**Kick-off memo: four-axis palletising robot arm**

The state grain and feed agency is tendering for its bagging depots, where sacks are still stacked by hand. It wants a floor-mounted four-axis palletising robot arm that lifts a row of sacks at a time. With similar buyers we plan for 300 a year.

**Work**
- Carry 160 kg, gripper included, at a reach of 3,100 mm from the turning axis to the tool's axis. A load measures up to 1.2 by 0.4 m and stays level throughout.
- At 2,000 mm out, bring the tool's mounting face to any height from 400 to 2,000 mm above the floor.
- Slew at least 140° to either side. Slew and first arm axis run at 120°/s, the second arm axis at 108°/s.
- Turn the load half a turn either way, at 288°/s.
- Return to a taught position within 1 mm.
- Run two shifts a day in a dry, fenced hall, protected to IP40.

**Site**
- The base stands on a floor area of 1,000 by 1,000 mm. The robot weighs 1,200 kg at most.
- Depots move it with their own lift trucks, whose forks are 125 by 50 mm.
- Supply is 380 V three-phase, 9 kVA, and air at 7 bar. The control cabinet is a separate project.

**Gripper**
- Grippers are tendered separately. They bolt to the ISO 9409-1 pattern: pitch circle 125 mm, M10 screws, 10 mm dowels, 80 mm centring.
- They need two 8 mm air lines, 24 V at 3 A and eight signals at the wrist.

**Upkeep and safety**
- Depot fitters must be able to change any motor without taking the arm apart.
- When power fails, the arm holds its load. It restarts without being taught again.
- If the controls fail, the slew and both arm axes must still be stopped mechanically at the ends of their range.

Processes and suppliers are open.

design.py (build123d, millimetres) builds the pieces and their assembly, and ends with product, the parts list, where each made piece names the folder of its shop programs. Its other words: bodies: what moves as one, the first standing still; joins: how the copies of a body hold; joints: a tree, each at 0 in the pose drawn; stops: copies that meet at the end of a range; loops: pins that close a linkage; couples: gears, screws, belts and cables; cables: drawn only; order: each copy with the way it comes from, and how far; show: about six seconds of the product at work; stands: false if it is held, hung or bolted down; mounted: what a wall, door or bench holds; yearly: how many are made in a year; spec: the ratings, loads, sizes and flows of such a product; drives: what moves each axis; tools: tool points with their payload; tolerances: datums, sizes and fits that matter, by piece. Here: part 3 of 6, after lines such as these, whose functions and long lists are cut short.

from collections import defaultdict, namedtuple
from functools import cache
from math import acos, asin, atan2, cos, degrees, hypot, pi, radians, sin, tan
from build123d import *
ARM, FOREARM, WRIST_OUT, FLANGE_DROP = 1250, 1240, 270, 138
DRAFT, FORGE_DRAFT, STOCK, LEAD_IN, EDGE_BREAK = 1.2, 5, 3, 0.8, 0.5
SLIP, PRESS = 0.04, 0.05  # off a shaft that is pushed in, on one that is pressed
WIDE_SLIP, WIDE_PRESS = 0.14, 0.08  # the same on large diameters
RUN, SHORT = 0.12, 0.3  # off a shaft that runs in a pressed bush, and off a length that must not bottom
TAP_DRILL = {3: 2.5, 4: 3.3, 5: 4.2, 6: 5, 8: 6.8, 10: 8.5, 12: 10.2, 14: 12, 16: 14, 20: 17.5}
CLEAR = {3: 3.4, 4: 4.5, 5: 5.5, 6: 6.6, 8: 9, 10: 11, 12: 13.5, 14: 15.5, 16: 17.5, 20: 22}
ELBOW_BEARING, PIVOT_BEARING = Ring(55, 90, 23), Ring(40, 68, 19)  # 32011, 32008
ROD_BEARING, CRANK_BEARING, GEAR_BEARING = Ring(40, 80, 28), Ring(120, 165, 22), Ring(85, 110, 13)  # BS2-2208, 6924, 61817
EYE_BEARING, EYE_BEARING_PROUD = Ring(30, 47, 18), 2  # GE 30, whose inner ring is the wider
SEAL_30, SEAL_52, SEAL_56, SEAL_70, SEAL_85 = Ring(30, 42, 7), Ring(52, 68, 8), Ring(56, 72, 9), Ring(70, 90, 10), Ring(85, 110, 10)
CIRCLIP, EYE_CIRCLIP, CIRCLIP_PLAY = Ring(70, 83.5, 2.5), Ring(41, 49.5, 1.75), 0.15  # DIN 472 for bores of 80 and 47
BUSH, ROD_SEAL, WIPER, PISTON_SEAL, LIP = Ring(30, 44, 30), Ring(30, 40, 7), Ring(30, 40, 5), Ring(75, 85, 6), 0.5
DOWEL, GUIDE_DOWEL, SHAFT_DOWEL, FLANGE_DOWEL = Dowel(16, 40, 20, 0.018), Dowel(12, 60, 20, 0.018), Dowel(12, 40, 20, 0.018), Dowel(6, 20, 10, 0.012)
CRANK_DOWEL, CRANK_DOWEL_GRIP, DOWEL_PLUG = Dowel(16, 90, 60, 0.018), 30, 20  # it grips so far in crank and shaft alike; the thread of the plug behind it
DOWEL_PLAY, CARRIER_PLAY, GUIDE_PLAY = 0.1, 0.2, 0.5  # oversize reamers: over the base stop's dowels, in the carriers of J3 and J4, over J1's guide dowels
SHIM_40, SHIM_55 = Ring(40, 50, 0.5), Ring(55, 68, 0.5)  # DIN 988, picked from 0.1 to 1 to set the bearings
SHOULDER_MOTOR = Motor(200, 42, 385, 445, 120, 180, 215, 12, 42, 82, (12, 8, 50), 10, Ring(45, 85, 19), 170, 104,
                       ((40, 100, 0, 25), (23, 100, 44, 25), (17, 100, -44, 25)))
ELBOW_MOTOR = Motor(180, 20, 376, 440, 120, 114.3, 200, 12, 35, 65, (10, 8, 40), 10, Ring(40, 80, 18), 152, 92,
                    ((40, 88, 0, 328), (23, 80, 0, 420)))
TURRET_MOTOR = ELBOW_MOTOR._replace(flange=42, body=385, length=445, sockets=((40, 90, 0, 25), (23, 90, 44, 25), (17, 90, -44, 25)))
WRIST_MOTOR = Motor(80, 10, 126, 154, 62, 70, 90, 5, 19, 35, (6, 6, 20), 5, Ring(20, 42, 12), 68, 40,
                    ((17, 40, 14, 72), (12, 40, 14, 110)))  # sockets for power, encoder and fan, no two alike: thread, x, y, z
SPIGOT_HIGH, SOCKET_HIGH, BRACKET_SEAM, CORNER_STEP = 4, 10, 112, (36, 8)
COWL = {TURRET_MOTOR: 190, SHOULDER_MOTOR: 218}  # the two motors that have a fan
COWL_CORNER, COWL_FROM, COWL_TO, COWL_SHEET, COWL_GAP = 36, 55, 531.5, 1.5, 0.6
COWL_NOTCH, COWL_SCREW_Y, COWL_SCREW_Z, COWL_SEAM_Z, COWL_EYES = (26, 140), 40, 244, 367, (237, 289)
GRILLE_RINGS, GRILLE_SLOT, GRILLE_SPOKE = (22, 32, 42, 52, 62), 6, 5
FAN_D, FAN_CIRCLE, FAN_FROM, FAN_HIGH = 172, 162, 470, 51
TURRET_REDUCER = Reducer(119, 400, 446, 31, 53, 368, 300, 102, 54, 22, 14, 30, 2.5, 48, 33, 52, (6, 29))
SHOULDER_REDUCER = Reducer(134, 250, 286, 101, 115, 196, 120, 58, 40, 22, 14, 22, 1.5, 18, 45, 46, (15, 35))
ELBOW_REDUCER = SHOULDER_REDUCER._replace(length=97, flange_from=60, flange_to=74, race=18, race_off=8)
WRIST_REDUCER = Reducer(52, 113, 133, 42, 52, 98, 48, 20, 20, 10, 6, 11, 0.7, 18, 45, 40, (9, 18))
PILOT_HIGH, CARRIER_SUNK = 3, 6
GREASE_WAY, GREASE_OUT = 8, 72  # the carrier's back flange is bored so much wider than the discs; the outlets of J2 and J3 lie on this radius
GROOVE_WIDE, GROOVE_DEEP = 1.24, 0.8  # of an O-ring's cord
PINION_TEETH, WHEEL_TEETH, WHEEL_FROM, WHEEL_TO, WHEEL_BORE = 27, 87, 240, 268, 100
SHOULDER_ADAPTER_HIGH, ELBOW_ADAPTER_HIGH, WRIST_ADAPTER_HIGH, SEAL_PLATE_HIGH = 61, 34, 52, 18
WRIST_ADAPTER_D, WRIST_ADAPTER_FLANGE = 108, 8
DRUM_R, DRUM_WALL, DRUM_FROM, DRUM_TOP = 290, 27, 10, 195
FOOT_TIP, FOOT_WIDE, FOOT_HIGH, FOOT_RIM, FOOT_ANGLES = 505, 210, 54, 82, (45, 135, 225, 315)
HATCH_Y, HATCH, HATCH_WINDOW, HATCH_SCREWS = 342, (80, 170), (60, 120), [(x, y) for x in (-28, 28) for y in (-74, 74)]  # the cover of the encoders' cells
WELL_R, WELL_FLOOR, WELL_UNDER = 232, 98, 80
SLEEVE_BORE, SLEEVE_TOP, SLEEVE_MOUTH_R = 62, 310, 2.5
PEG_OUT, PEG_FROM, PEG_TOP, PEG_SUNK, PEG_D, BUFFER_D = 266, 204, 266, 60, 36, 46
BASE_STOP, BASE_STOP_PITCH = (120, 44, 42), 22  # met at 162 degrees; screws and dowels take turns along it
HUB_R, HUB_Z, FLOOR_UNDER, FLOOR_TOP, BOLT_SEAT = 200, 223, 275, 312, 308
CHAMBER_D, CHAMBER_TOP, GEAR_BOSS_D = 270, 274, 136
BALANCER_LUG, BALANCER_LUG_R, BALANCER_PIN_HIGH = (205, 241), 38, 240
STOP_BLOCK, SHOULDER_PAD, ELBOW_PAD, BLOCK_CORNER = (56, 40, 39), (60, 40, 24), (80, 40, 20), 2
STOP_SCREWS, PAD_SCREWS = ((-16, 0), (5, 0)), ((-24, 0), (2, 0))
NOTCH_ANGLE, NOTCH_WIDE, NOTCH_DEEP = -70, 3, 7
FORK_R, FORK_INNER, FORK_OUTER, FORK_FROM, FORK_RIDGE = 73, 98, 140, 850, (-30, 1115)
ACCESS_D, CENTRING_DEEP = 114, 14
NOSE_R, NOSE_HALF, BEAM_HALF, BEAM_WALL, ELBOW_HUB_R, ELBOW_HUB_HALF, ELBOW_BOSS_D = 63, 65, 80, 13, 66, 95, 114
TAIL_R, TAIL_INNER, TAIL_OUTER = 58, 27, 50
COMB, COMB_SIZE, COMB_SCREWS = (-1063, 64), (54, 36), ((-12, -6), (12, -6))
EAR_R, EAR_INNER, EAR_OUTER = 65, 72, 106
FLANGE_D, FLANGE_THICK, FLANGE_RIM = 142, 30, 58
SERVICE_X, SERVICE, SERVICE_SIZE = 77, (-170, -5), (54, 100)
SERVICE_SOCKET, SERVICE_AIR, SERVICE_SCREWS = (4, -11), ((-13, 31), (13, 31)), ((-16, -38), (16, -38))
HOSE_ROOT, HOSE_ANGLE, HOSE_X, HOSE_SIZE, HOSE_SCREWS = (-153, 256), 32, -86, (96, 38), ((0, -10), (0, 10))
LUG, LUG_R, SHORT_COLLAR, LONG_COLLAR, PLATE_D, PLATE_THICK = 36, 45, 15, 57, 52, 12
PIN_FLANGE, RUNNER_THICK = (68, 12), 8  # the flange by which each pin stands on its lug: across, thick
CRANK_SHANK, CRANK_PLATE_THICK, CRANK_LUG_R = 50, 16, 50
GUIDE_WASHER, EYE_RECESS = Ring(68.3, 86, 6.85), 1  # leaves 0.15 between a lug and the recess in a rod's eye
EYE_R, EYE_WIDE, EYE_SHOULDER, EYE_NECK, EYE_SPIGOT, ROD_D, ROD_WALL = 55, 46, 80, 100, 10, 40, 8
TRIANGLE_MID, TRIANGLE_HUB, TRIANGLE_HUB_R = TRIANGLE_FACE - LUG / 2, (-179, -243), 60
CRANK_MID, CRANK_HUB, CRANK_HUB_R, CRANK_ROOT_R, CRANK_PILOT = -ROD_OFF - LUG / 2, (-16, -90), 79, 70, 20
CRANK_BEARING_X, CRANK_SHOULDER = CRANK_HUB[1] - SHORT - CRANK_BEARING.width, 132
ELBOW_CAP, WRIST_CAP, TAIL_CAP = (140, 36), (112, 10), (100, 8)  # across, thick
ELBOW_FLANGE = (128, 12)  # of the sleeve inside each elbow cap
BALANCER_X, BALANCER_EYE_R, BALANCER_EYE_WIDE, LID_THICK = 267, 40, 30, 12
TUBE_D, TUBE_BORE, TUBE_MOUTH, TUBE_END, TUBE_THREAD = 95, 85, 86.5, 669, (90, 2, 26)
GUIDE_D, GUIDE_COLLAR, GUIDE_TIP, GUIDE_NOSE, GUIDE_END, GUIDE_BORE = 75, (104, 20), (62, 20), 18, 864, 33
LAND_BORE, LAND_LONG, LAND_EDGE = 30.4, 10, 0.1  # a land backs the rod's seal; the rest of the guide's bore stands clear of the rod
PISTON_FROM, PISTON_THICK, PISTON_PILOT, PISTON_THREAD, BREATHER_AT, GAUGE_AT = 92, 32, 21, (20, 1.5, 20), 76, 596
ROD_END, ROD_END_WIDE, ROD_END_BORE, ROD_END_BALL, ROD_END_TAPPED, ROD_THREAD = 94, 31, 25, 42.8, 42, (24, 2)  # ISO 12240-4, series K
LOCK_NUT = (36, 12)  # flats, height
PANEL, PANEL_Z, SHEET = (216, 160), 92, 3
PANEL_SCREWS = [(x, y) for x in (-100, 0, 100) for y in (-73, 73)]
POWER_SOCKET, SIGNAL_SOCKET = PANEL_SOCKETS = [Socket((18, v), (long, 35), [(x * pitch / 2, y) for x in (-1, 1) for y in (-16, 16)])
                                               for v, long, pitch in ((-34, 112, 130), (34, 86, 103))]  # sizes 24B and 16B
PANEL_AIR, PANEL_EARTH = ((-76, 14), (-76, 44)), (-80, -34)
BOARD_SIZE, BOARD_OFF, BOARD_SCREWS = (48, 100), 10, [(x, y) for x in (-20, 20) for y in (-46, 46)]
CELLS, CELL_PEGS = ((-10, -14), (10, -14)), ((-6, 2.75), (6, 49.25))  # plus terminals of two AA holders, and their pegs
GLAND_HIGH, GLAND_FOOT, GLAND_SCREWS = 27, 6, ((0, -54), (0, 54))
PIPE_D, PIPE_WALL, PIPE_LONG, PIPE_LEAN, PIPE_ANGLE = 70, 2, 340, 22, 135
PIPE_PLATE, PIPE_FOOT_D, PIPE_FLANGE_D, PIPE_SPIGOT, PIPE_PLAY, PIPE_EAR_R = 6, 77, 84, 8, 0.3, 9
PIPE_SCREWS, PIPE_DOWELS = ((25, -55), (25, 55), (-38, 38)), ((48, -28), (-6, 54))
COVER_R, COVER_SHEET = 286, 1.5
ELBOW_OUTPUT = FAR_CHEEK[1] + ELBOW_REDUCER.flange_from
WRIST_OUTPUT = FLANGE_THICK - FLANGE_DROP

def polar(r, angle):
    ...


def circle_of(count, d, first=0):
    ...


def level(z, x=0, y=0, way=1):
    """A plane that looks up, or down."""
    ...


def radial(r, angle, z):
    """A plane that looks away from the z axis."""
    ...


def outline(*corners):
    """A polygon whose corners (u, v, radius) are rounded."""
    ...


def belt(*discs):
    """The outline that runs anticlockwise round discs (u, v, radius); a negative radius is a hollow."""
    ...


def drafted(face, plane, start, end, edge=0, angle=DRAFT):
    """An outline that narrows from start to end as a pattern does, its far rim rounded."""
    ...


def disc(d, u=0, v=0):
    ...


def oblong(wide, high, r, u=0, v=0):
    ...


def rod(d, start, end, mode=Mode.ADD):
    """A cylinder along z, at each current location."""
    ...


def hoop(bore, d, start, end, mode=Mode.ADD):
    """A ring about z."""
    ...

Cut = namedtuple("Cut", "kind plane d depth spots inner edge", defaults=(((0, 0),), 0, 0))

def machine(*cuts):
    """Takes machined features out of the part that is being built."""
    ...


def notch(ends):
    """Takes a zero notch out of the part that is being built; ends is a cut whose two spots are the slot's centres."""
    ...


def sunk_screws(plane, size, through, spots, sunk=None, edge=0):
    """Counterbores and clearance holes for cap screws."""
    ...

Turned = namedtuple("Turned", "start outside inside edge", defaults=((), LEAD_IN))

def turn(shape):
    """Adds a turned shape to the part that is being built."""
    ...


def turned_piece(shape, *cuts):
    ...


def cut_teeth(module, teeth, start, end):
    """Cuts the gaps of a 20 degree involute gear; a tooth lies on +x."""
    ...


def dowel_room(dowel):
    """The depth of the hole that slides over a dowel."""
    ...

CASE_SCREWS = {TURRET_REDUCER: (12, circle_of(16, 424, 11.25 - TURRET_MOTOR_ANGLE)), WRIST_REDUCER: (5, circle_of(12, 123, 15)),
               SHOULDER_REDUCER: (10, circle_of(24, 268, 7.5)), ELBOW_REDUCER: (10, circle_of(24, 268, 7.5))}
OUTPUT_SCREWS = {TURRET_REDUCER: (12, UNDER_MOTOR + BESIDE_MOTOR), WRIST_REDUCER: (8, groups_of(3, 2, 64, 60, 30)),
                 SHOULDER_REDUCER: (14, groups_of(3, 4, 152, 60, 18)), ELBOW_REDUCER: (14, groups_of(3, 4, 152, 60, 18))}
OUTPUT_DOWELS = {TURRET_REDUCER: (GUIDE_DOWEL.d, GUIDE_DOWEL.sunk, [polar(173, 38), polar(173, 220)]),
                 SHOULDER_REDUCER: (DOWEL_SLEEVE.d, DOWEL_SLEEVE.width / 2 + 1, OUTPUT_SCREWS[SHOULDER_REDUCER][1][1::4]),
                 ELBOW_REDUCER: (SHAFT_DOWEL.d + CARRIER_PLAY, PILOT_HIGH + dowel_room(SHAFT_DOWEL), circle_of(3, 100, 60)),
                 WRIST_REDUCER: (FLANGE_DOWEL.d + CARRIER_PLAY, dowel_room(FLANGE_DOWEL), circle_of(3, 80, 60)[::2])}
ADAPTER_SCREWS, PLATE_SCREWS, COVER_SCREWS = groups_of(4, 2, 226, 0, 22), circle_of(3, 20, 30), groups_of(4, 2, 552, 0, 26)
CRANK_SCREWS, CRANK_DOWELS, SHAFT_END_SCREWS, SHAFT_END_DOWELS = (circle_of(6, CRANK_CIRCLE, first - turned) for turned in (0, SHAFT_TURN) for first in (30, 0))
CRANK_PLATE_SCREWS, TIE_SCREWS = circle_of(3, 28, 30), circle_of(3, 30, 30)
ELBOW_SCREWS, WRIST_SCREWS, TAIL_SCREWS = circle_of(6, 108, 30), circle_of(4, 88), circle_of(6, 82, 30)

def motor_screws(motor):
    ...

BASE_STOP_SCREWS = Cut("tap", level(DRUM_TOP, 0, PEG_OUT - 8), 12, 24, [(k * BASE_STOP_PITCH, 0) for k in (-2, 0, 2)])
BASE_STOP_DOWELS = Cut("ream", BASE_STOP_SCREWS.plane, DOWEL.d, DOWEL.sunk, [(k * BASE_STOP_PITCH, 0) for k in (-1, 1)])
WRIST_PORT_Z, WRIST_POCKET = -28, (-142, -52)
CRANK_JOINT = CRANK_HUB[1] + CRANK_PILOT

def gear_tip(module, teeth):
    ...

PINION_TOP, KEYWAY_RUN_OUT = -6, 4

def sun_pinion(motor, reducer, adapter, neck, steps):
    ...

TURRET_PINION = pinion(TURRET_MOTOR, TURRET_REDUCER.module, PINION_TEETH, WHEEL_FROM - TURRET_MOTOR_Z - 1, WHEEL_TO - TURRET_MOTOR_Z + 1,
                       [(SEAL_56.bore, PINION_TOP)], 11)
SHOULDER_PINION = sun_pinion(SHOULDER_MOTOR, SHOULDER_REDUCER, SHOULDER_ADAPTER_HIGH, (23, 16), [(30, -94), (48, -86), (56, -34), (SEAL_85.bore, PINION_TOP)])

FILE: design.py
ELBOW_PINION = sun_pinion(ELBOW_MOTOR, ELBOW_REDUCER, ELBOW_ADAPTER_HIGH, (23, 24), [(48, -58), (SEAL_56.bore, PINION_TOP)])
WRIST_PINION = sun_pinion(WRIST_MOTOR, WRIST_REDUCER, WRIST_ADAPTER_HIGH, (10.5, 12), [(16, -43), (SEAL_30.bore, PINION_TOP)])


def keyway_depth(motor):
    """From the axis to the floor of the hub's keyway, DIN 6885."""
    return motor.shaft / 2 + {6: 2.8, 8: 3.3}[motor.key[1]]


def keyway_end(motor):
    return PINION_TOP - motor.key[2] - 4


def keyway_relief(motor):
    """The groove in which the keyway's tool runs out and drops its chip: diameter, from, to."""
    return round(2 * keyway_depth(motor) + 1), keyway_end(motor) - KEYWAY_RUN_OUT, keyway_end(motor)


def pinion_piece(gear):
    with BuildPart() as part:
        turn(gear.shape)
        cut_teeth(gear.module, gear.teeth, gear.start, gear.end)
        rod(*keyway_relief(gear.motor), Mode.SUBTRACT)
        with Locations((0, 0, PINION_TOP)):
            Box(keyway_depth(gear.motor), gear.motor.key[0], PINION_TOP - keyway_end(gear.motor), align=(Align.MIN, Align.CENTER, Align.MAX), mode=Mode.SUBTRACT)
    return part.part


def make_turret_pinion():
    return pinion_piece(TURRET_PINION)


def make_shoulder_pinion():
    return pinion_piece(SHOULDER_PINION)


def make_elbow_pinion():
    return pinion_piece(ELBOW_PINION)


def make_wrist_pinion():
    return pinion_piece(WRIST_PINION)


SUN_FROM, SUN_TO = (HUB_Z - z for z in TURRET_REDUCER.face[::-1])
GEAR_SEAT = SUN_FROM - 4 - GEAR_BEARING.width
CENTRE_GEAR = Turned(GEAR_SEAT + 1, [(GEAR_BEARING.bore, SUN_FROM - 4), (94, SUN_FROM), (gear_tip(TURRET_REDUCER.module, TURRET_REDUCER.sun), SUN_TO),
                                     (108, WHEEL_FROM), (WHEEL_BORE + WIDE_PRESS, WHEEL_TO), (94, CHAMBER_TOP),
                                     (GEAR_BEARING.bore, CHAMBER_TOP + GEAR_BEARING.width - 1)], [(73, CHAMBER_TOP + GEAR_BEARING.width - 1)])
CENTRE_WHEEL = Turned(WHEEL_FROM, [(gear_tip(TURRET_REDUCER.module, WHEEL_TEETH), WHEEL_TO)], [(WHEEL_BORE, WHEEL_TO)])


def make_centre_gear():
    with BuildPart() as gear:
        turn(CENTRE_GEAR)
        cut_teeth(TURRET_REDUCER.module, TURRET_REDUCER.sun, SUN_FROM, SUN_TO)
    return gear.part


def make_centre_wheel():
    """Shrunk on to the centre gear; the fit holds 1,800 N m against 260 at peak."""
    with BuildPart() as wheel:
        turn(CENTRE_WHEEL)
        cut_teeth(TURRET_REDUCER.module, WHEEL_TEETH, WHEEL_FROM, WHEEL_TO)
    return wheel.part


CABLE_SLEEVE = Turned(WELL_UNDER + 1, [(SEAL_70.bore + WIDE_PRESS, WELL_FLOOR + 2), (75, WELL_FLOOR + 10), (SEAL_70.bore, SLEEVE_TOP)], [(SLEEVE_BORE, SLEEVE_TOP)], 1)


def make_cable_sleeve():
    """Its upper mouth is rounded, since the leads lean over it."""
    with BuildPart() as sleeve:
        turn(CABLE_SLEEVE._replace(inside=()))
        rod(SLEEVE_BORE, 0, SLEEVE_TOP, Mode.SUBTRACT)
        chamfer(sleeve.faces().sort_by(Axis.Z)[0].inner_wires()[0].edges(), CABLE_SLEEVE.edge)
        fillet(sleeve.faces().sort_by(Axis.Z)[-1].inner_wires()[0].edges(), SLEEVE_MOUTH_R)
    return sleeve.part


def grooved(d, end, groove, oring):
    """The steps of a spigot with an O-ring's groove, which squeezes the cord by a fifth."""
    half = GROOVE_WIDE * oring[1] / 2
    return [(d - WIDE_SLIP, groove - half), (d - 2 * GROOVE_DEEP * oring[1], groove + half), (d - WIDE_SLIP, end)]


SEAL_PLATE_ORING, CENTRING_ORING, PORT_ORING = (109, 3), (114.6, 3), (102.6, 3)
PORT_ORINGS_AT = (16, 40)  # on either side of the wrist's grease ports
SEAL_PLATE = Turned(0, grooved(TURRET_MOTOR.spigot, SEAL_PLATE_HIGH, 8, SEAL_PLATE_ORING), [(62, SEAL_PLATE_HIGH - 13), (SEAL_56.d, SEAL_PLATE_HIGH)])
CENTRING_PLATE = Turned(-CENTRING_DEEP, grooved(SHOULDER_REDUCER.pilot, PILOT_HIGH + 1 - SHORT, -7, CENTRING_ORING))


def make_seal_plate():
    return turned_piece(SEAL_PLATE)


def make_centring_plate():
    """Centres the arm on its reducer and shuts the way by which the crank's screws are reached."""
    return turned_piece(CENTRING_PLATE)


def adapter_bores(motor, seal, high, room):
    """Grease room, the seal's shoulder and seat, and the register for the motor's spigot."""
    seat = high - 10 - seal.width
    return [(room, seat - 2), (seal.bore + 4, seat), (seal.d, high - SPIGOT_HIGH - 0.5), (motor.spigot, high)]


def grease_ports(r, angles, z, size, deep):
    planes = [radial(r, angle, z) for angle in angles]
    return [Cut("drill", p, TAP_DRILL[size], deep, inner=1) for p in planes] + [Cut("tap", p, size, 14, inner=1) for p in planes]


SHOULDER_ADAPTER = Turned(-4, [(SHOULDER_REDUCER.carrier + 2 - SLIP, 0), (262, SHOULDER_ADAPTER_HIGH)],
                          adapter_bores(SHOULDER_MOTOR, SEAL_85, SHOULDER_ADAPTER_HIGH, 180), 1)
ELBOW_ADAPTER = Turned(-4, [(ELBOW_REDUCER.carrier + 2 - SLIP, 0), (248, ELBOW_ADAPTER_HIGH)], adapter_bores(ELBOW_MOTOR, SEAL_56, ELBOW_ADAPTER_HIGH, 170), 1)
WRIST_ADAPTER = Turned(-4, [(WRIST_REDUCER.carrier + 2 - SLIP, 0), (WRIST_REDUCER.flange, WRIST_ADAPTER_FLANGE),
                            *grooved(WRIST_ADAPTER_D, WRIST_ADAPTER_HIGH, PORT_ORINGS_AT[0], PORT_ORING)[:2],
                            *grooved(WRIST_ADAPTER_D, WRIST_ADAPTER_HIGH, PORT_ORINGS_AT[1], PORT_ORING)],
                       adapter_bores(WRIST_MOTOR, SEAL_30, WRIST_ADAPTER_HIGH, 80))
SHOULDER_ADAPTER_HOLES = [*sunk_screws(level(SHOULDER_ADAPTER_HIGH), 8, SHOULDER_ADAPTER_HIGH, ADAPTER_SCREWS, 7, EDGE_BREAK),
                          Cut("tap", level(SHOULDER_ADAPTER_HIGH), 12, 26, motor_screws(SHOULDER_MOTOR))]
ELBOW_ADAPTER_HOLES = [*sunk_screws(level(ELBOW_ADAPTER_HIGH), 8, ELBOW_ADAPTER_HIGH, ADAPTER_SCREWS, edge=EDGE_BREAK),
                       Cut("tap", level(ELBOW_ADAPTER_HIGH), 12, 23, motor_screws(ELBOW_MOTOR))]
WRIST_ADAPTER_HOLES = [Cut("drill", level(0, way=-1), CLEAR[5], WRIST_ADAPTER_FLANGE, CASE_SCREWS[WRIST_REDUCER][1]),
                       Cut("tap", level(WRIST_ADAPTER_HIGH), 5, 12, motor_screws(WRIST_MOTOR))]
SHOULDER_PORTS, ELBOW_PORTS = grease_ports(131, (65, -65), 20, 10, 44), grease_ports(124, (65, -65), 8, 10, 42)
WRIST_ADAPTER_PORTS = grease_ports(WRIST_ADAPTER_D / 2, (0, 180), WRIST_PORT_Z - WRIST_OUTPUT - WRIST_REDUCER.length, 8, 16)[:2]


def make_shoulder_adapter():
    return turned_piece(SHOULDER_ADAPTER, *SHOULDER_ADAPTER_HOLES, *SHOULDER_PORTS)


def make_elbow_adapter():
    return turned_piece(ELBOW_ADAPTER, *ELBOW_ADAPTER_HOLES, *ELBOW_PORTS)


def make_wrist_adapter():
    return turned_piece(WRIST_ADAPTER, *WRIST_ADAPTER_HOLES, *WRIST_ADAPTER_PORTS)


CRANK_SHAFT_FLANGE, CRANK_SHAFT_END = 27, CRANK_JOINT - ELBOW_OUTPUT
CRANK_SHAFT = Turned(-PILOT_HIGH, [(ELBOW_REDUCER.pilot - SLIP, 0), (ELBOW_REDUCER.carrier, CRANK_SHAFT_FLANGE), (CRANK_SHOULDER, CRANK_BEARING_X - ELBOW_OUTPUT),
                                   (CRANK_BEARING.bore, CRANK_HUB[1] - ELBOW_OUTPUT), (CRANK_BEARING.bore - SLIP, CRANK_SHAFT_END)])
CRANK_SHAFT_HOLES = [Cut("tap", level(0, way=-1), 14, 17, OUTPUT_SCREWS[ELBOW_REDUCER][1]),  # blind, to keep the grease in
                     Cut("ream", level(-PILOT_HIGH, way=-1), SHAFT_DOWEL.d, SHAFT_DOWEL.sunk, OUTPUT_DOWELS[ELBOW_REDUCER][2]),
                     Cut("tap", level(CRANK_SHAFT_END), 16, 26, SHAFT_END_SCREWS)]
# The crank's dowels go in from the back, through drilled ways. A plug behind each keeps it from the reducer's gears, and the grease from the joint
SHAFT_DOWEL_SEATS = Cut("ream", level(-PILOT_HIGH, way=-1), CRANK_DOWEL.d, PILOT_HIGH + CRANK_SHAFT_END + 1, SHAFT_END_DOWELS)
SHAFT_DOWEL_WAYS = SHAFT_DOWEL_SEATS._replace(kind="blind", d=TAP_DRILL[DOWEL_PLUG], depth=PILOT_HIGH + CRANK_SHAFT_END - CRANK_DOWEL_GRIP)
SHAFT_DOWEL_PLUGS = SHAFT_DOWEL_SEATS._replace(kind="tap", d=DOWEL_PLUG, depth=26)
CRANK_SHAFT_OUTLET = [Cut("spot", level(0, GREASE_OUT, 0, -1), 12, 19),  # for J3's grease
                      *grease_ports(ELBOW_REDUCER.carrier / 2, (0,), CRANK_SHAFT_FLANGE / 2, 10, ELBOW_REDUCER.carrier / 2 - GREASE_OUT)]


def make_crank_shaft():
    return turned_piece(CRANK_SHAFT, *CRANK_SHAFT_HOLES, *CRANK_SHAFT_OUTLET, SHAFT_DOWEL_WAYS, SHAFT_DOWEL_PLUGS, SHAFT_DOWEL_SEATS)


# The tool's face has the circle of 125, the M10 threads, the dowel holes of 10 and the centring recess of 80 H7 of ISO 9409-1-125
# Tools centre in that recess: the outside is less than the standard's 160, and is no register.
TOOL_CIRCLE, TOOL_RECESS = circle_of(12, 125), (80, 8)
TOOL_FLANGE = Turned(0, [(FLANGE_D, FLANGE_RIM)], [TOOL_RECESS, (0, FLANGE_THICK), (WRIST_REDUCER.carrier + SLIP, FLANGE_THICK + 5), (WRIST_REDUCER.flange + 3, FLANGE_RIM)])
FLANGE_BOLTS = sunk_screws(level(TOOL_RECESS[1], way=-1), 8, FLANGE_THICK - TOOL_RECESS[1], OUTPUT_SCREWS[WRIST_REDUCER][1])
FLANGE_DOWELS = Cut("ream", level(FLANGE_THICK), FLANGE_DOWEL.d, FLANGE_DOWEL.sunk, OUTPUT_DOWELS[WRIST_REDUCER][2])
FLANGE_NOTCH = Cut("notch", level(FLANGE_RIM), NOTCH_WIDE, NOTCH_DEEP, [polar(FLANGE_D / 2 + r, NOTCH_ANGLE) for r in (3, -5)])
FLANGE_DRAIN = [Cut("drill", FLANGE_BOLTS[1].plane, TAP_DRILL[8], FLANGE_BOLTS[1].depth), Cut("tap", FLANGE_BOLTS[1].plane, 8, 12, edge=EDGE_BREAK)]  # for J4's grease
TOOL_FLANGE_HOLES = [Cut("tap", level(0, way=-1), 10, 16, [p for k, p in enumerate(TOOL_CIRCLE) if k % 6], edge=EDGE_BREAK), Cut("ream", level(0, way=-1), 10, 10, TOOL_CIRCLE[::6]),
                     *FLANGE_BOLTS, FLANGE_DOWELS, *FLANGE_DRAIN]


def make_tool_flange():
    """Its face on the reducer takes flange sealant, which keeps the grease from the screws."""
    with BuildPart() as flange:
        turn(TOOL_FLANGE)
        machine(*TOOL_FLANGE_HOLES)
        notch(FLANGE_NOTCH)
    return flange.part


# ================================================================ pivots: each shaft lies in two caps, or at the elbow two sleeves, whose spigots load the bearings through shims
def plate_screws(z, way=1):
    return Cut("tap", level(z, way=way).rotated((0, 0, 0 if way > 0 else 180)), 8, 15, PLATE_SCREWS)


ELBOW_RING = ELBOW_HUB_HALF - SEAL_70.width - 1  # outer faces of the bearings
WRIST_RING = NOSE_HALF - SEAL_52.width - 1
ELBOW_SHAFT_HALF, WRIST_SHAFT_HALF, TAIL_SHAFT_HALF = FORK_OUTER - 14, EAR_OUTER - 4, TAIL_OUTER - 3
ELBOW_SHAFT = Turned(-ELBOW_SHAFT_HALF, [(ELBOW_BEARING.bore, ELBOW_SHAFT_HALF)], edge=1)
WRIST_SHAFT = Turned(-WRIST_SHAFT_HALF, [(PIVOT_BEARING.bore, WRIST_SHAFT_HALF)], edge=1)
TAIL_SHAFT = Turned(-TAIL_SHAFT_HALF, [(ROD_BEARING.bore, TAIL_SHAFT_HALF)], edge=1)
ELBOW_SHAFT_HOLES = [Cut("tap", level(way * ELBOW_SHAFT_HALF, way=way), 10, 23, TIE_SCREWS) for way in (1, -1)]


def make_elbow_shaft():
    return turned_piece(ELBOW_SHAFT, *ELBOW_SHAFT_HOLES)


def make_wrist_shaft():
    return turned_piece(WRIST_SHAFT)


def make_tail_shaft():
    return turned_piece(TAIL_SHAFT)


def cap(size, spigot, reach, shaft, floor):
    """A flange on z = 0, with a spigot that is bored for the shaft."""
    return Turned(SHIM_40.width - reach, [(spigot - SLIP, 0), size], [(shaft + SLIP, floor), (0, size[1])])


def elbow_cap(*beyond):
    """Its skirt centres it on the flange of a sleeve, and its screws hold both on the fork."""
    return Turned(SHORT, [ELBOW_CAP, *beyond], [ELBOW_FLANGE, (0, beyond[-1][1])])


TRUNNION, EYE_RING = BALANCER_X - FORK_OUTER, EYE_BEARING.width / 2 + EYE_BEARING_PROUD
TRUNNION_ROOT, EYE_SHOULDER_D, EYE_SHOULDER_HIGH, RUNNER_PILOT = (64, 46), 36, 5, 3
STUB_RING = -TRIANGLE_HUB[0] + SEAL_52.width + 1 - FORK_OUTER
STUB_END = -TRIANGLE_HUB[1] - SEAL_52.width - 1 - FORK_OUTER
ELBOW_SLEEVE = cap((ELBOW_FLANGE[0] - SLIP, ELBOW_FLANGE[1]), SEAL_70.bore, FORK_OUTER - ELBOW_RING, ELBOW_BEARING.bore, ELBOW_SHAFT_HALF - FORK_OUTER)
BALANCER_CAP = elbow_cap(TRUNNION_ROOT, (52, TRUNNION - EYE_RING - EYE_SHOULDER_HIGH), (EYE_SHOULDER_D, TRUNNION - EYE_RING), (EYE_BEARING.bore, TRUNNION + EYE_RING - SHORT))
TRIANGLE_CAP = elbow_cap((SEAL_52.bore, STUB_RING - SHIM_40.width), (PIVOT_BEARING.bore, STUB_END + RUNNER_PILOT))
WRIST_CAP_SHAPE = cap(WRIST_CAP, SEAL_52.bore, EAR_OUTER - WRIST_RING, PIVOT_BEARING.bore, WRIST_SHAFT_HALF + SHORT - EAR_OUTER)
TAIL_CAP_SHAPE = cap(TAIL_CAP, PLATE_D, TAIL_OUTER - ROD_BEARING.width / 2, ROD_BEARING.bore, TAIL_SHAFT_HALF + SHORT - TAIL_OUTER)
ELBOW_SLEEVE_HOLES = [*sunk_screws(level(ELBOW_FLANGE[1]), 10, FORK_OUTER + ELBOW_FLANGE[1] - ELBOW_SHAFT_HALF, TIE_SCREWS),
                      Cut("drill", level(ELBOW_FLANGE[1]), CLEAR[10], ELBOW_FLANGE[1], ELBOW_SCREWS)]
ELBOW_CAP_SCREWS = sunk_screws(level(ELBOW_CAP[1]), 10, ELBOW_CAP[1] - ELBOW_FLANGE[1], ELBOW_SCREWS, 8)
BALANCER_CAP_HOLES = [*ELBOW_CAP_SCREWS, Cut("tap", level(BALANCER_CAP.outside[-1][1]), 6, 16, circle_of(3, 16, 30))]
TRIANGLE_CAP_HOLES = [*ELBOW_CAP_SCREWS, plate_screws(STUB_END + RUNNER_PILOT)]
WRIST_CAP_HOLES = [Cut("drill", level(WRIST_CAP[1]), CLEAR[8], WRIST_CAP[1], WRIST_SCREWS)]
TAIL_CAP_HOLES = [Cut("drill", level(TAIL_CAP[1]), CLEAR[6], TAIL_CAP[1], TAIL_SCREWS)]


def make_elbow_sleeve():
    """Two are screwed hard on to the ends of the elbow's shaft, and hold its cones between them through shims that are picked for a preload of 0.03.
    The shaft so ties the fork: the balancer's full pull changes the setting by less than 0.01."""
    return turned_piece(ELBOW_SLEEVE, *ELBOW_SLEEVE_HOLES)


def make_balancer_cap():
    return turned_piece(BALANCER_CAP, *BALANCER_CAP_HOLES)


def make_triangle_cap():
    return turned_piece(TRIANGLE_CAP, *TRIANGLE_CAP_HOLES)


def make_wrist_cap():
    return turned_piece(WRIST_CAP_SHAPE, *WRIST_CAP_HOLES)


def make_tail_cap():
    return turned_piece(TAIL_CAP_SHAPE, *TAIL_CAP_HOLES)


# ================================================================ rods
def rod_pin(collar):
    """Shank in the lug below z = 0, flange, collar, and the bearing's journal; both ends stop short, so that the end plates clamp."""
    start, end = SHORT - LUG, collar + ROD_BEARING.width - SHORT
    return Turned(start, [(ROD_BEARING.bore - SLIP, 0), PIN_FLANGE, (PLATE_D - 2, collar), (ROD_BEARING.bore, end)]), [plate_screws(start, -1), plate_screws(end)]


SHORT_PIN, SHORT_PIN_HOLES = rod_pin(SHORT_COLLAR)
LONG_PIN, LONG_PIN_HOLES = rod_pin(LONG_COLLAR)
END_PLATE, END_PLATE_HOLES = Turned(0, [(PLATE_D, PLATE_THICK)]), [Cut("drill", level(PLATE_THICK), CLEAR[8], PLATE_THICK, PLATE_SCREWS)]
GUIDE_WASHER_SHAPE = Turned(0, [(GUIDE_WASHER.d, GUIDE_WASHER.width)], [(GUIDE_WASHER.bore, GUIDE_WASHER.width)], 0.5)
TRUNNION_PLATE_HIGH, RUNNER_HIGH = EYE_SHOULDER_HIGH + 6, RUNNER_PILOT + RUNNER_THICK
TRUNNION_PLATE = Turned(0, [(EYE_SHOULDER_D, EYE_SHOULDER_HIGH), (46, TRUNNION_PLATE_HIGH)])
TRUNNION_PLATE_HOLES = [Cut("drill", level(TRUNNION_PLATE_HIGH), CLEAR[6], TRUNNION_PLATE_HIGH, BALANCER_CAP_HOLES[-1].spots)]
SEAL_RUNNER = Turned(0, [(SEAL_52.bore, RUNNER_HIGH)], [(PIVOT_BEARING.bore + SLIP, RUNNER_PILOT), (0, RUNNER_HIGH)], 0.5)
SEAL_RUNNER_HOLES = [Cut("drill", level(RUNNER_HIGH), CLEAR[8], RUNNER_THICK, PLATE_SCREWS)]
CRANK_PIN_SHAPE = SHORT_PIN._replace(outside=[(CRANK_SHANK - SLIP, 0), *SHORT_PIN.outside[1:]])
CRANK_PIN_HOLES = [SHORT_PIN_HOLES[0]._replace(d=12, depth=27, spots=CRANK_PLATE_SCREWS), SHORT_PIN_HOLES[1]]
CRANK_PLATE = Turned(0, [(PIN_FLANGE[0], CRANK_PLATE_THICK)])
CRANK_PLATE_HOLES = [Cut("drill", level(CRANK_PLATE_THICK), CLEAR[12], CRANK_PLATE_THICK, CRANK_PLATE_SCREWS)]
BALL_SEAT = BALANCER_X - ROD_END_WIDE / 2 - BALANCER_LUG[1]
BALANCER_PIN_SHAPE = SHORT_PIN._replace(outside=[SHORT_PIN.outside[0], (PLATE_D - 2, BALL_SEAT), (ROD_END_BORE - SLIP, BALL_SEAT + ROD_END_WIDE - SHORT)])
BALANCER_PIN_HOLES = [SHORT_PIN_HOLES[0], Cut("tap", level(BALANCER_PIN_SHAPE.outside[-1][1]), 12, 23)]


def make_crank_pin():
    """Its three screws keep the collar down on the crank up to 2,200 N m; J3's peak at full reach asks for 1,940."""
    return turned_piece(CRANK_PIN_SHAPE, *CRANK_PIN_HOLES)


def make_crank_plate():
    return turned_piece(CRANK_PLATE, *CRANK_PLATE_HOLES)


def make_balancer_pin():
    """Sits in the turret's lug as a rod's pin does; the screw in its end only keeps the ball on."""
    return turned_piece(BALANCER_PIN_SHAPE, *BALANCER_PIN_HOLES)


def make_seal_runner():
    """Holds the triangle's bearings; it is centred on the stub, since the outer seal runs on its rim."""
    return turned_piece(SEAL_RUNNER, *SEAL_RUNNER_HOLES)


def make_short_pin():
    return turned_piece(SHORT_PIN, *SHORT_PIN_HOLES)


def make_long_pin():
    return turned_piece(LONG_PIN, *LONG_PIN_HOLES)


def make_end_plate():
    return turned_piece(END_PLATE, *END_PLATE_HOLES)


def make_guide_washer():
    """One on each rod, round the pin's flange. The rod rolls a third of a degree until its eye lies on it; the bearings' seals allow a half."""
    return turned_piece(GUIDE_WASHER_SHAPE)


def make_trunnion_plate():
    return turned_piece(TRUNNION_PLATE, *TRUNNION_PLATE_HOLES)


def eye_seat(wide, ring, clip):
    """A bearing's seat in the middle of an eye, the bore through its shoulder, and its circlip's groove."""
    return [Cut("bore", level(wide / 2), ring.d, (wide + ring.width) / 2, inner=clip.bore), Cut("relief", level(wide / 2), clip.bore, wide + 0.5),
            Cut("groove", level(ring.width / 2 + clip.width + CIRCLIP_PLAY), clip.d, clip.width + CIRCLIP_PLAY)]


# The tube is butt welded through its whole wall to a neck of its own size; the weld fills the bevel, and the spigot backs its root.
# Picking up the rated load at full reach changes the stress in the rear rod's welds by 20 MPa, and J3's peak gives 83
EYE_SEAT = eye_seat(EYE_WIDE, ROD_BEARING, CIRCLIP)
EYE_GUIDE_FACE = Cut("face", level(EYE_RECESS - EYE_WIDE / 2, way=-1), GUIDE_WASHER.d + 2, EYE_RECESS + 1)
EYE_NECK_CUTS = [Cut("face", Plane.YZ.offset(EYE_NECK), 2 * ROD_D, EYE_SPIGOT + 1, inner=ROD_D - 2 * ROD_WALL - 0.4),
                 Cut("face", Plane.YZ.offset(EYE_SHOULDER), 2 * ROD_D + 4, EYE_NECK - EYE_SHOULDER + 1, inner=ROD_D), Cut("bevel", Plane.YZ.offset(EYE_NECK), ROD_D, ROD_WALL - 1)]


def eye_forging():
    """Drafted both ways from the flash line, with a web where the bore will be."""
    corner = 8
    end, half = EYE_NECK + EYE_SPIGOT - corner, ROD_D / 2 + STOCK - corner
    with BuildPart() as forging:
        for way in (-1, 1):
            add(drafted(belt((0, 0, EYE_R), (end, -half, corner), (end, half, corner)), Plane.XY, 0, way * EYE_WIDE / 2, 3, FORGE_DRAFT))
            add(drafted(disc(CIRCLIP.bore - 2 * STOCK), Plane.XY, way * EYE_WIDE / 2, way * 4, 6, 2 * FORGE_DRAFT), mode=Mode.SUBTRACT)
    return forging.part


def make_rod_eye():
    with BuildPart() as eye:
        add(eye_forging())
        machine(*EYE_SEAT, EYE_GUIDE_FACE, *EYE_NECK_CUTS)
    return eye.part


def rod_tube(length):
    with BuildPart() as tube:
        hoop(ROD_D - 2 * ROD_WALL, ROD_D, EYE_NECK, length - EYE_NECK)
    return tube.part


def make_upright_rod():
    return rod_tube(ARM)


def make_upper_rod():
    return rod_tube(FOREARM)


# ================================================================ balancer: z runs down from the upper eye
# 30 ml of oil lie on the guide and 20 on the piston, put in at the breather; they wet bush, bore and seals at every stroke
TUBE_START, GUIDE_THREAD_FROM = BALANCER_EYE_R + LID_THICK, TUBE_END - TUBE_THREAD[2]
GUIDE_START, PISTON_TO, PISTON_THREAD_TO = GUIDE_THREAD_FROM - GUIDE_NOSE, PISTON_FROM + PISTON_THICK, PISTON_FROM + PISTON_THREAD[2]
GUIDE_ORING, GUIDE_ORING_AT = (81, 3), GUIDE_START + 6
PISTON_ORING, PISTON_ORING_AT, PISTON_SEAL_AT = (17, 2.5), PISTON_TO - 6, PISTON_TO - 13
BALANCER_LENGTH = ARM - BALANCER_PIN_HIGH
ROD_SHOULDER, ROD_TIP = BALANCER_LENGTH - ROD_END - 2 * LOCK_NUT[1] - 6, BALANCER_LENGTH - ROD_END + ROD_END_TAPPED - 6
# Three welded sockets
BREATHER_PLANE, GAUGE_PLANE, VALVE_PLANE = SOCKET_PLANES = [radial(TUBE_D / 2, *at) for at in ((-90, BREATHER_AT), (-40, GAUGE_AT), (-115, GAUGE_AT))]
BALANCER_LID = Turned(BALANCER_EYE_R, [(TUBE_D, TUBE_START), (TUBE_BORE - 0.3, TUBE_START + 8)], edge=1.5)
# The mouth is wider than the bore, so that the piston's seal passes thread and ports unhurt
BALANCER_TUBE = Turned(TUBE_START, [(TUBE_D, TUBE_END)], [(TUBE_BORE, GAUGE_AT - 16), (TUBE_MOUTH, GUIDE_THREAD_FROM - 6), (TUBE_THREAD[0], TUBE_END)], 0.4)
TUBE_DIMPLE = Cut("blind", radial(TUBE_D / 2, 110, GAUGE_AT), 5, 0.1)  # clocks the tube in the welding fixture
TUBE_PORTS = [*(Cut("drill", plane, 16, 9, inner=1) for plane in SOCKET_PLANES), TUBE_DIMPLE]
BREATHER_SOCKET, BREATHER_THREAD = Turned(-4, [(15.8, 0), (20, 8)], edge=0.5), Cut("tap", level(8), 10, 16)  # its turned face is the seat of a sealing washer
STEM = 11  # the thread of breather, gauge and valve

BALANCER_GUIDE = Turned(GUIDE_START, [*grooved(TUBE_MOUTH, GUIDE_THREAD_FROM, GUIDE_ORING_AT, GUIDE_ORING), (TUBE_THREAD[0], TUBE_END - 5), (TUBE_THREAD[0] - 3.2, TUBE_END),
                                      (GUIDE_COLLAR[0], TUBE_END + GUIDE_COLLAR[1]), (GUIDE_D, GUIDE_END - GUIDE_TIP[1]), (GUIDE_TIP[0], GUIDE_END)],
                        [(BUSH.d, GUIDE_START + BUSH.width), (ROD_SEAL.d, GUIDE_START + BUSH.width + ROD_SEAL.width + 1),
                         (GUIDE_BORE, GUIDE_END - WIPER.width), (WIPER.d, GUIDE_END)])
LAND_TO = BALANCER_GUIDE.inside[1][1] + LAND_LONG
GUIDE_LAND = Turned(LAND_TO - LAND_LONG, [(ROD_SEAL.d, LAND_TO)], [(LAND_BORE, LAND_TO)], LAND_EDGE)
GUIDE_SPANNER_HOLES = [Cut("blind", radial(GUIDE_COLLAR[0] / 2, angle, TUBE_END + GUIDE_COLLAR[1] / 2), 6, 6, inner=1) for angle in (180, 270)]
PISTON_SPANNER_HOLES = Cut("blind", level(PISTON_FROM, way=-1), 6, 8, circle_of(2, 50))
PISTON = Turned(PISTON_FROM, [(TUBE_BORE - 0.3, PISTON_SEAL_AT), (PISTON_SEAL.bore, PISTON_SEAL_AT + PISTON_SEAL.width + 1), (TUBE_BORE - 0.3, PISTON_TO)],
                [(PISTON_THREAD[0], PISTON_THREAD_TO), (PISTON_PILOT, PISTON_TO)])
PISTON_GROOVE = GROOVE_WIDE * PISTON_ORING[1]
BALANCER_ROD = Turned(PISTON_FROM, [(PISTON_THREAD[0], PISTON_THREAD_TO - 3), (PISTON_THREAD[0] - 2.4, PISTON_THREAD_TO),
                                    (PISTON_PILOT - SLIP, PISTON_ORING_AT - PISTON_GROOVE / 2),
                                    (PISTON_PILOT - 2 * GROOVE_DEEP * PISTON_ORING[1], PISTON_ORING_AT + PISTON_GROOVE / 2), (PISTON_PILOT - SLIP, PISTON_TO),
                                    (BUSH.bore - RUN, ROD_SHOULDER), (ROD_THREAD[0] - 3, ROD_SHOULDER + 5), (ROD_THREAD[0], ROD_TIP)], edge=1.2)
BUSH_SHAPE = Turned(0, [(BUSH.d + PRESS, BUSH.width)], [(BUSH.bore, BUSH.width)], 0.5)
BALANCER_EYE_SEAT = eye_seat(BALANCER_EYE_WIDE, EYE_BEARING, EYE_CIRCLIP)


def balancer_eye_outline():
    return belt((0, 0, BALANCER_EYE_R), (BALANCER_EYE_R - 2, -28, 2), (BALANCER_EYE_R - 2, 28, 2))


def make_balancer_eye():
    with BuildPart() as eye:
        extrude(balancer_eye_outline(), BALANCER_EYE_WIDE / 2, both=True)
        machine(*BALANCER_EYE_SEAT)
    return eye.part


def make_balancer_lid():
    return turned_piece(BALANCER_LID)


def make_balancer_tube():
    return turned_piece(BALANCER_TUBE, *TUBE_PORTS)


def make_breather_socket():
    return turned_piece(BREATHER_SOCKET, BREATHER_THREAD)


def make_balancer_guide():
    with BuildPart() as guide:
        turn(BALANCER_GUIDE)
        turn(GUIDE_LAND)
        machine(*GUIDE_SPANNER_HOLES)
    return guide.part


def make_piston():
    return turned_piece(PISTON, PISTON_SPANNER_HOLES)


def make_balancer_rod():
    return turned_piece(BALANCER_ROD)


def make_bush():
    return turned_piece(BUSH_SHAPE)


def ring_piece(ring):
    with BuildPart() as part:
        hoop(ring.bore, ring.d, 0, ring.width)
    return part.part


# ================================================================ stops
# The peg holds 2.5 times J1's peak torque. In a crash it bends, before its socket or the dowelled block give way, and is then changed.
STOP_PEG = Turned(PEG_FROM, [(PEG_D - SLIP, PEG_TOP + PEG_SUNK)], edge=1)
PEG_THREAD = Cut("tap", level(PEG_TOP + PEG_SUNK), 12, 20)
STOP_BLOCK_HOLES = sunk_screws(level(STOP_BLOCK[2]), 12, STOP_BLOCK[2], STOP_SCREWS)
BASE_STOP_HOLES = [*sunk_screws(level(BASE_STOP[2]), 12, BASE_STOP[2], BASE_STOP_SCREWS.spots),
                   Cut("ream", level(0, way=-1), DOWEL.d + DOWEL_PLAY, dowel_room(DOWEL), BASE_STOP_DOWELS.spots)]


def block(size, *cuts):
    with BuildPart() as part:
        extrude(oblong(*size[:2], BLOCK_CORNER), size[2])
        machine(*cuts)
    return part.part


def make_stop_peg():
    return turned_piece(STOP_PEG, PEG_THREAD)


def make_stop_block():
    return block(STOP_BLOCK, *STOP_BLOCK_HOLES)


def make_base_stop():
    return block(BASE_STOP, *BASE_STOP_HOLES)


# ================================================================ sheet metal
def octagon(size, corner, r):
    a, b = size / 2, size / 2 - corner
    return outline(*[(u, v, r) for u, v in ((a, -b), (a, b), (b, a), (-b, a), (-a, b), (-a, -b), (-b, -a), (b, -a))])


def cowl_half(size):
    """Half of the shroud that leads the fan's air along a motor."""
    facet = (size - COWL_CORNER) * cos(pi / 4)
    with BuildPart() as cowl:
        with BuildSketch(Plane.XY.offset(COWL_FROM)):
            add(octagon(size, COWL_CORNER, 2 * COWL_SHEET))
            add(octagon(size - 2 * COWL_SHEET, COWL_CORNER - COWL_SHEET * (1 - tan(pi / 8)), COWL_SHEET), mode=Mode.SUBTRACT)
            with Locations((0, COWL_GAP / 2)):
                Rectangle(2 * size, size, align=(Align.CENTER, Align.MIN), mode=Mode.INTERSECT)
        extrude(amount=COWL_TO - COWL_FROM)
        for angle in (45, 135):  # notches over the motor's screws
            with BuildSketch(radial(facet, angle, COWL_FROM)):
                SlotOverall(2 * COWL_NOTCH[1], COWL_NOTCH[0])
            extrude(amount=4, both=True, mode=Mode.SUBTRACT)
        with BuildSketch(Plane.YZ):
            with Locations((COWL_SCREW_Y, COWL_SCREW_Z), (0, COWL_SEAM_Z)):
                Circle(CLEAR[8] / 2)
        extrude(amount=size, both=True, mode=Mode.SUBTRACT)
        with BuildSketch(Plane.XZ):
            with Locations(*[(0, z) for z in COWL_EYES]):
                Circle(CLEAR[8] / 2)
        extrude(amount=size, both=True, mode=Mode.SUBTRACT)
    return cowl.part


def fan_grille(size):
    with BuildPart() as grille:
        with BuildSketch() as slots:
            for r in GRILLE_RINGS[::-1]:
                Circle(r + GRILLE_SLOT / 2)
                Circle(r - GRILLE_SLOT / 2, mode=Mode.SUBTRACT)
            for angle in (0, 90):
                Rectangle(size, GRILLE_SPOKE, rotation=angle, mode=Mode.SUBTRACT)
        extrude(octagon(size, COWL_CORNER, 2 * COWL_SHEET), COWL_SHEET)
        extrude(slots.sketch, COWL_SHEET, mode=Mode.SUBTRACT)
    return grille.part


def make_turret_cowl_half():
    return cowl_half(COWL[TURRET_MOTOR])


def make_turret_fan_grille():
    return fan_grille(COWL[TURRET_MOTOR])


def make_shoulder_cowl_half():
    return cowl_half(COWL[SHOULDER_MOTOR])


def make_shoulder_fan_grille():
    return fan_grille(COWL[SHOULDER_MOTOR])


def shifted(spots, *centres):
    return [(x + u, y + v) for x, y in centres for u, v in spots]


def plate(face, thick, *holes):
    """A flat piece with holes (diameter, places)."""
    with BuildPart() as part:
        with BuildSketch():
            add(face)
            for d, spots in holes:
                with Locations(*spots):
                    Circle(d / 2, mode=Mode.SUBTRACT)
        extrude(amount=thick)
    return part.part


SOCKET_SCREWS = [spot for socket in PANEL_SOCKETS for spot in shifted(socket.screws, socket.at)]


def make_connector_plate():
    with BuildSketch() as face:
        RectangleRounded(*PANEL, 8)
        for socket in PANEL_SOCKETS:
            with Locations(socket.at):
                RectangleRounded(*socket.cutout, 2, mode=Mode.SUBTRACT)
    return plate(face.sketch, SHEET, (CLEAR[5], PANEL_SCREWS), (CLEAR[4], SOCKET_SCREWS), (16.5, PANEL_AIR), (CLEAR[6], [PANEL_EARTH]))


def make_battery_cover():
    """Carries the battery board under it, and lifts off on the board's slack lead."""
    return plate(oblong(*HATCH, 6), SHEET, (CLEAR[5], HATCH_SCREWS), (4.2, BOARD_SCREWS))


def make_floor_cover():
    """Shuts the base from below, between the feet."""
    with BuildSketch() as face:
        Circle(COVER_R)
        with PolarLocations(COVER_R, len(FOOT_ANGLES), FOOT_ANGLES[0]):
            Rectangle(120, FOOT_WIDE + 2, mode=Mode.SUBTRACT)
        Circle(DRUM_R - DRUM_WALL - 1)
    return plate(face.sketch, COVER_SHEET, (CLEAR[5], COVER_SCREWS))


def make_service_plate():
    return plate(oblong(*SERVICE_SIZE, 4), SHEET, (CLEAR[5], SERVICE_SCREWS), (16.5, [SERVICE_SOCKET, *SERVICE_AIR]))


# A lip that is bent down square from a plate's edge, on a radius of one thickness: the edge's middle, the way it looks, its length, and the straight leg
Lip = namedtuple("Lip", "at way wide leg")
HOSE_LIP, CABLE_LIP = Lip((HOSE_SIZE[0] - 10 - 2 * SHEET, 0), (1, 0), HOSE_SIZE[1], 13), Lip((17, 52), (0, 1), 46, 17)


def lipped(flat, lip):
    with BuildPart() as part:
        add(flat)
        with BuildSketch(Plane(lip.at, x_dir=lip.way, z_dir=Vector(lip.way).cross(Vector(0, 0, 1)))):
            with Locations((0, -SHEET)):
                Circle(2 * SHEET)
                Circle(SHEET, mode=Mode.SUBTRACT)
                Rectangle(2 * SHEET, 2 * SHEET, align=Align.MIN, mode=Mode.INTERSECT)
            with Locations((SHEET, -SHEET)):
                Rectangle(SHEET, lip.leg, align=(Align.MIN, Align.MAX))
        extrude(amount=lip.wide / 2, both=True)
    return part.part


def hose_bracket_flat():
    half, end = HOSE_SIZE[1] / 2, HOSE_LIP.at[0]
    with BuildSketch() as face:
        add(outline((-10, -half, 3), (end, -half), (end, half), (-10, half, 3)))
        with Locations((52, 0)):
            SlotOverall(26, 11, mode=Mode.SUBTRACT)
    return plate(face.sketch, SHEET, (CLEAR[5], HOSE_SCREWS))


def make_hose_bracket():
    return lipped(hose_bracket_flat(), HOSE_LIP)


def make_cable_comb():
    """Its notches take the ties of a gripper's own hoses."""
    with BuildSketch() as face:
        add(oblong(*COMB_SIZE, 2, 0, 2))
        with Locations((0, 3)), GridLocations(COMB_SIZE[0], 14, 2, 2):
            SlotOverall(12, 5, mode=Mode.SUBTRACT)
    return plate(face.sketch, SHEET, (CLEAR[4], COMB_SCREWS))


def cable_bracket_flat():
    """The ties of a gripper's own hoses go round its lip."""
    (middle, top), half = CABLE_LIP.at, CABLE_LIP.wide / 2
    face = outline((-40, -20, 3), (middle + half, -20, 3), (middle + half, top), (middle - half, top), (middle - half, 20, 3), (-40, 20, 3))
    return plate(face, SHEET, (CLEAR[6], PAD_SCREWS))


def make_cable_bracket():
    return lipped(cable_bracket_flat(), CABLE_LIP)


PIPE_START, GLAND_SEAT = PIPE_PLATE / cos(radians(PIPE_LEAN)), PIPE_LONG - PIPE_SPIGOT
PIPE_FLANGE_THREADS = Cut("tap", level(PIPE_PLATE), 5, PIPE_PLATE + 2, GLAND_SCREWS)


def make_standpipe():
    """Mitred to stand on its foot. Foot and flange are TIG welded to it from outside, so that the bore stays smooth."""
    with BuildPart() as pipe:
        hoop(PIPE_D - 2 * PIPE_WALL, PIPE_D, -PIPE_D, PIPE_LONG)
        split(bisect_by=level(PIPE_START).rotated((0, -PIPE_LEAN, 0)))
    return pipe.part


def make_standpipe_foot():
    """Two dowels centre it over the sleeve. It has no ear on the side of the motor's seat."""
    middle, oval = PIPE_PLATE * tan(radians(PIPE_LEAN)), PIPE_D / cos(radians(PIPE_LEAN)) - PIPE_D
    ears = sorted(PIPE_SCREWS + PIPE_DOWELS, key=lambda spot: atan2(spot[1], spot[0]))
    with BuildSketch() as face:
        add(belt((0, 0, PIPE_FOOT_D / 2), *[(*spot, PIPE_EAR_R) for spot in ears]))
        with Locations((middle, 0)):
            SlotCenterToCenter(oval, PIPE_D - 2 * PIPE_WALL, mode=Mode.SUBTRACT)
    return plate(face.sketch, PIPE_PLATE, (CLEAR[6], PIPE_SCREWS), (FLANGE_DOWEL.d + GUIDE_PLAY, PIPE_DOWELS))


def standpipe_flange_flat():
    hub, (right, left) = (0, 0, PIPE_FLANGE_D / 2), [(*spot, PIPE_EAR_R) for spot in GLAND_SCREWS]
    with BuildSketch() as flat:
        add(belt(right, hub, left, hub))
        Circle((PIPE_D + PIPE_PLAY) / 2, mode=Mode.SUBTRACT)
    return flat.face()


def make_standpipe_flange():
    """The pipe stands through it and centres the gland; its seam lies underneath."""
    with BuildPart() as flange:
        extrude(standpipe_flange_flat(), PIPE_PLATE)
        machine(PIPE_FLANGE_THREADS)
    return flange.part


BOARD_THICK = 1.6


def make_battery_board():
    """Keeps the four encoders counting while the cabinet is off."""
    return plate(Face.make_rect(*BOARD_SIZE), BOARD_THICK, (3.2, BOARD_SCREWS), (2.65, shifted(CELL_PEGS, *CELLS)))


# ================================================================ bought: servo motors, their insides
def motor_levels(motor):
    """Where the front bearing, stator, rear bearing, brake and encoder begin and end."""
    width = motor.bearing.width
    rear = round(0.76 * motor.body)
    return (6, 6 + width), (2 * width + 2, rear - width - 6), (rear - width, rear), (rear + 4, motor.body - 6), (motor.body + 2, motor.length - 8)


FAN_SCREWS = Cut("tap", level(FAN_FROM), 4, 12, circle_of(2, FAN_CIRCLE, 45))


def cowl_screws(motor):
    """On the four sides in turn: three over a seam, two that may be eye bolts."""
    seam = ((COWL_SCREW_Z, -COWL_SCREW_Y), (COWL_SCREW_Z, COWL_SCREW_Y), (COWL_SEAM_Z, 0))
    return [Cut("tap", radial(COWL[motor] / 2 - COWL_SHEET, 90 * side, 0), 8, 14, [(z, 0) for z in COWL_EYES] if side % 2 else seam) for side in range(4)]
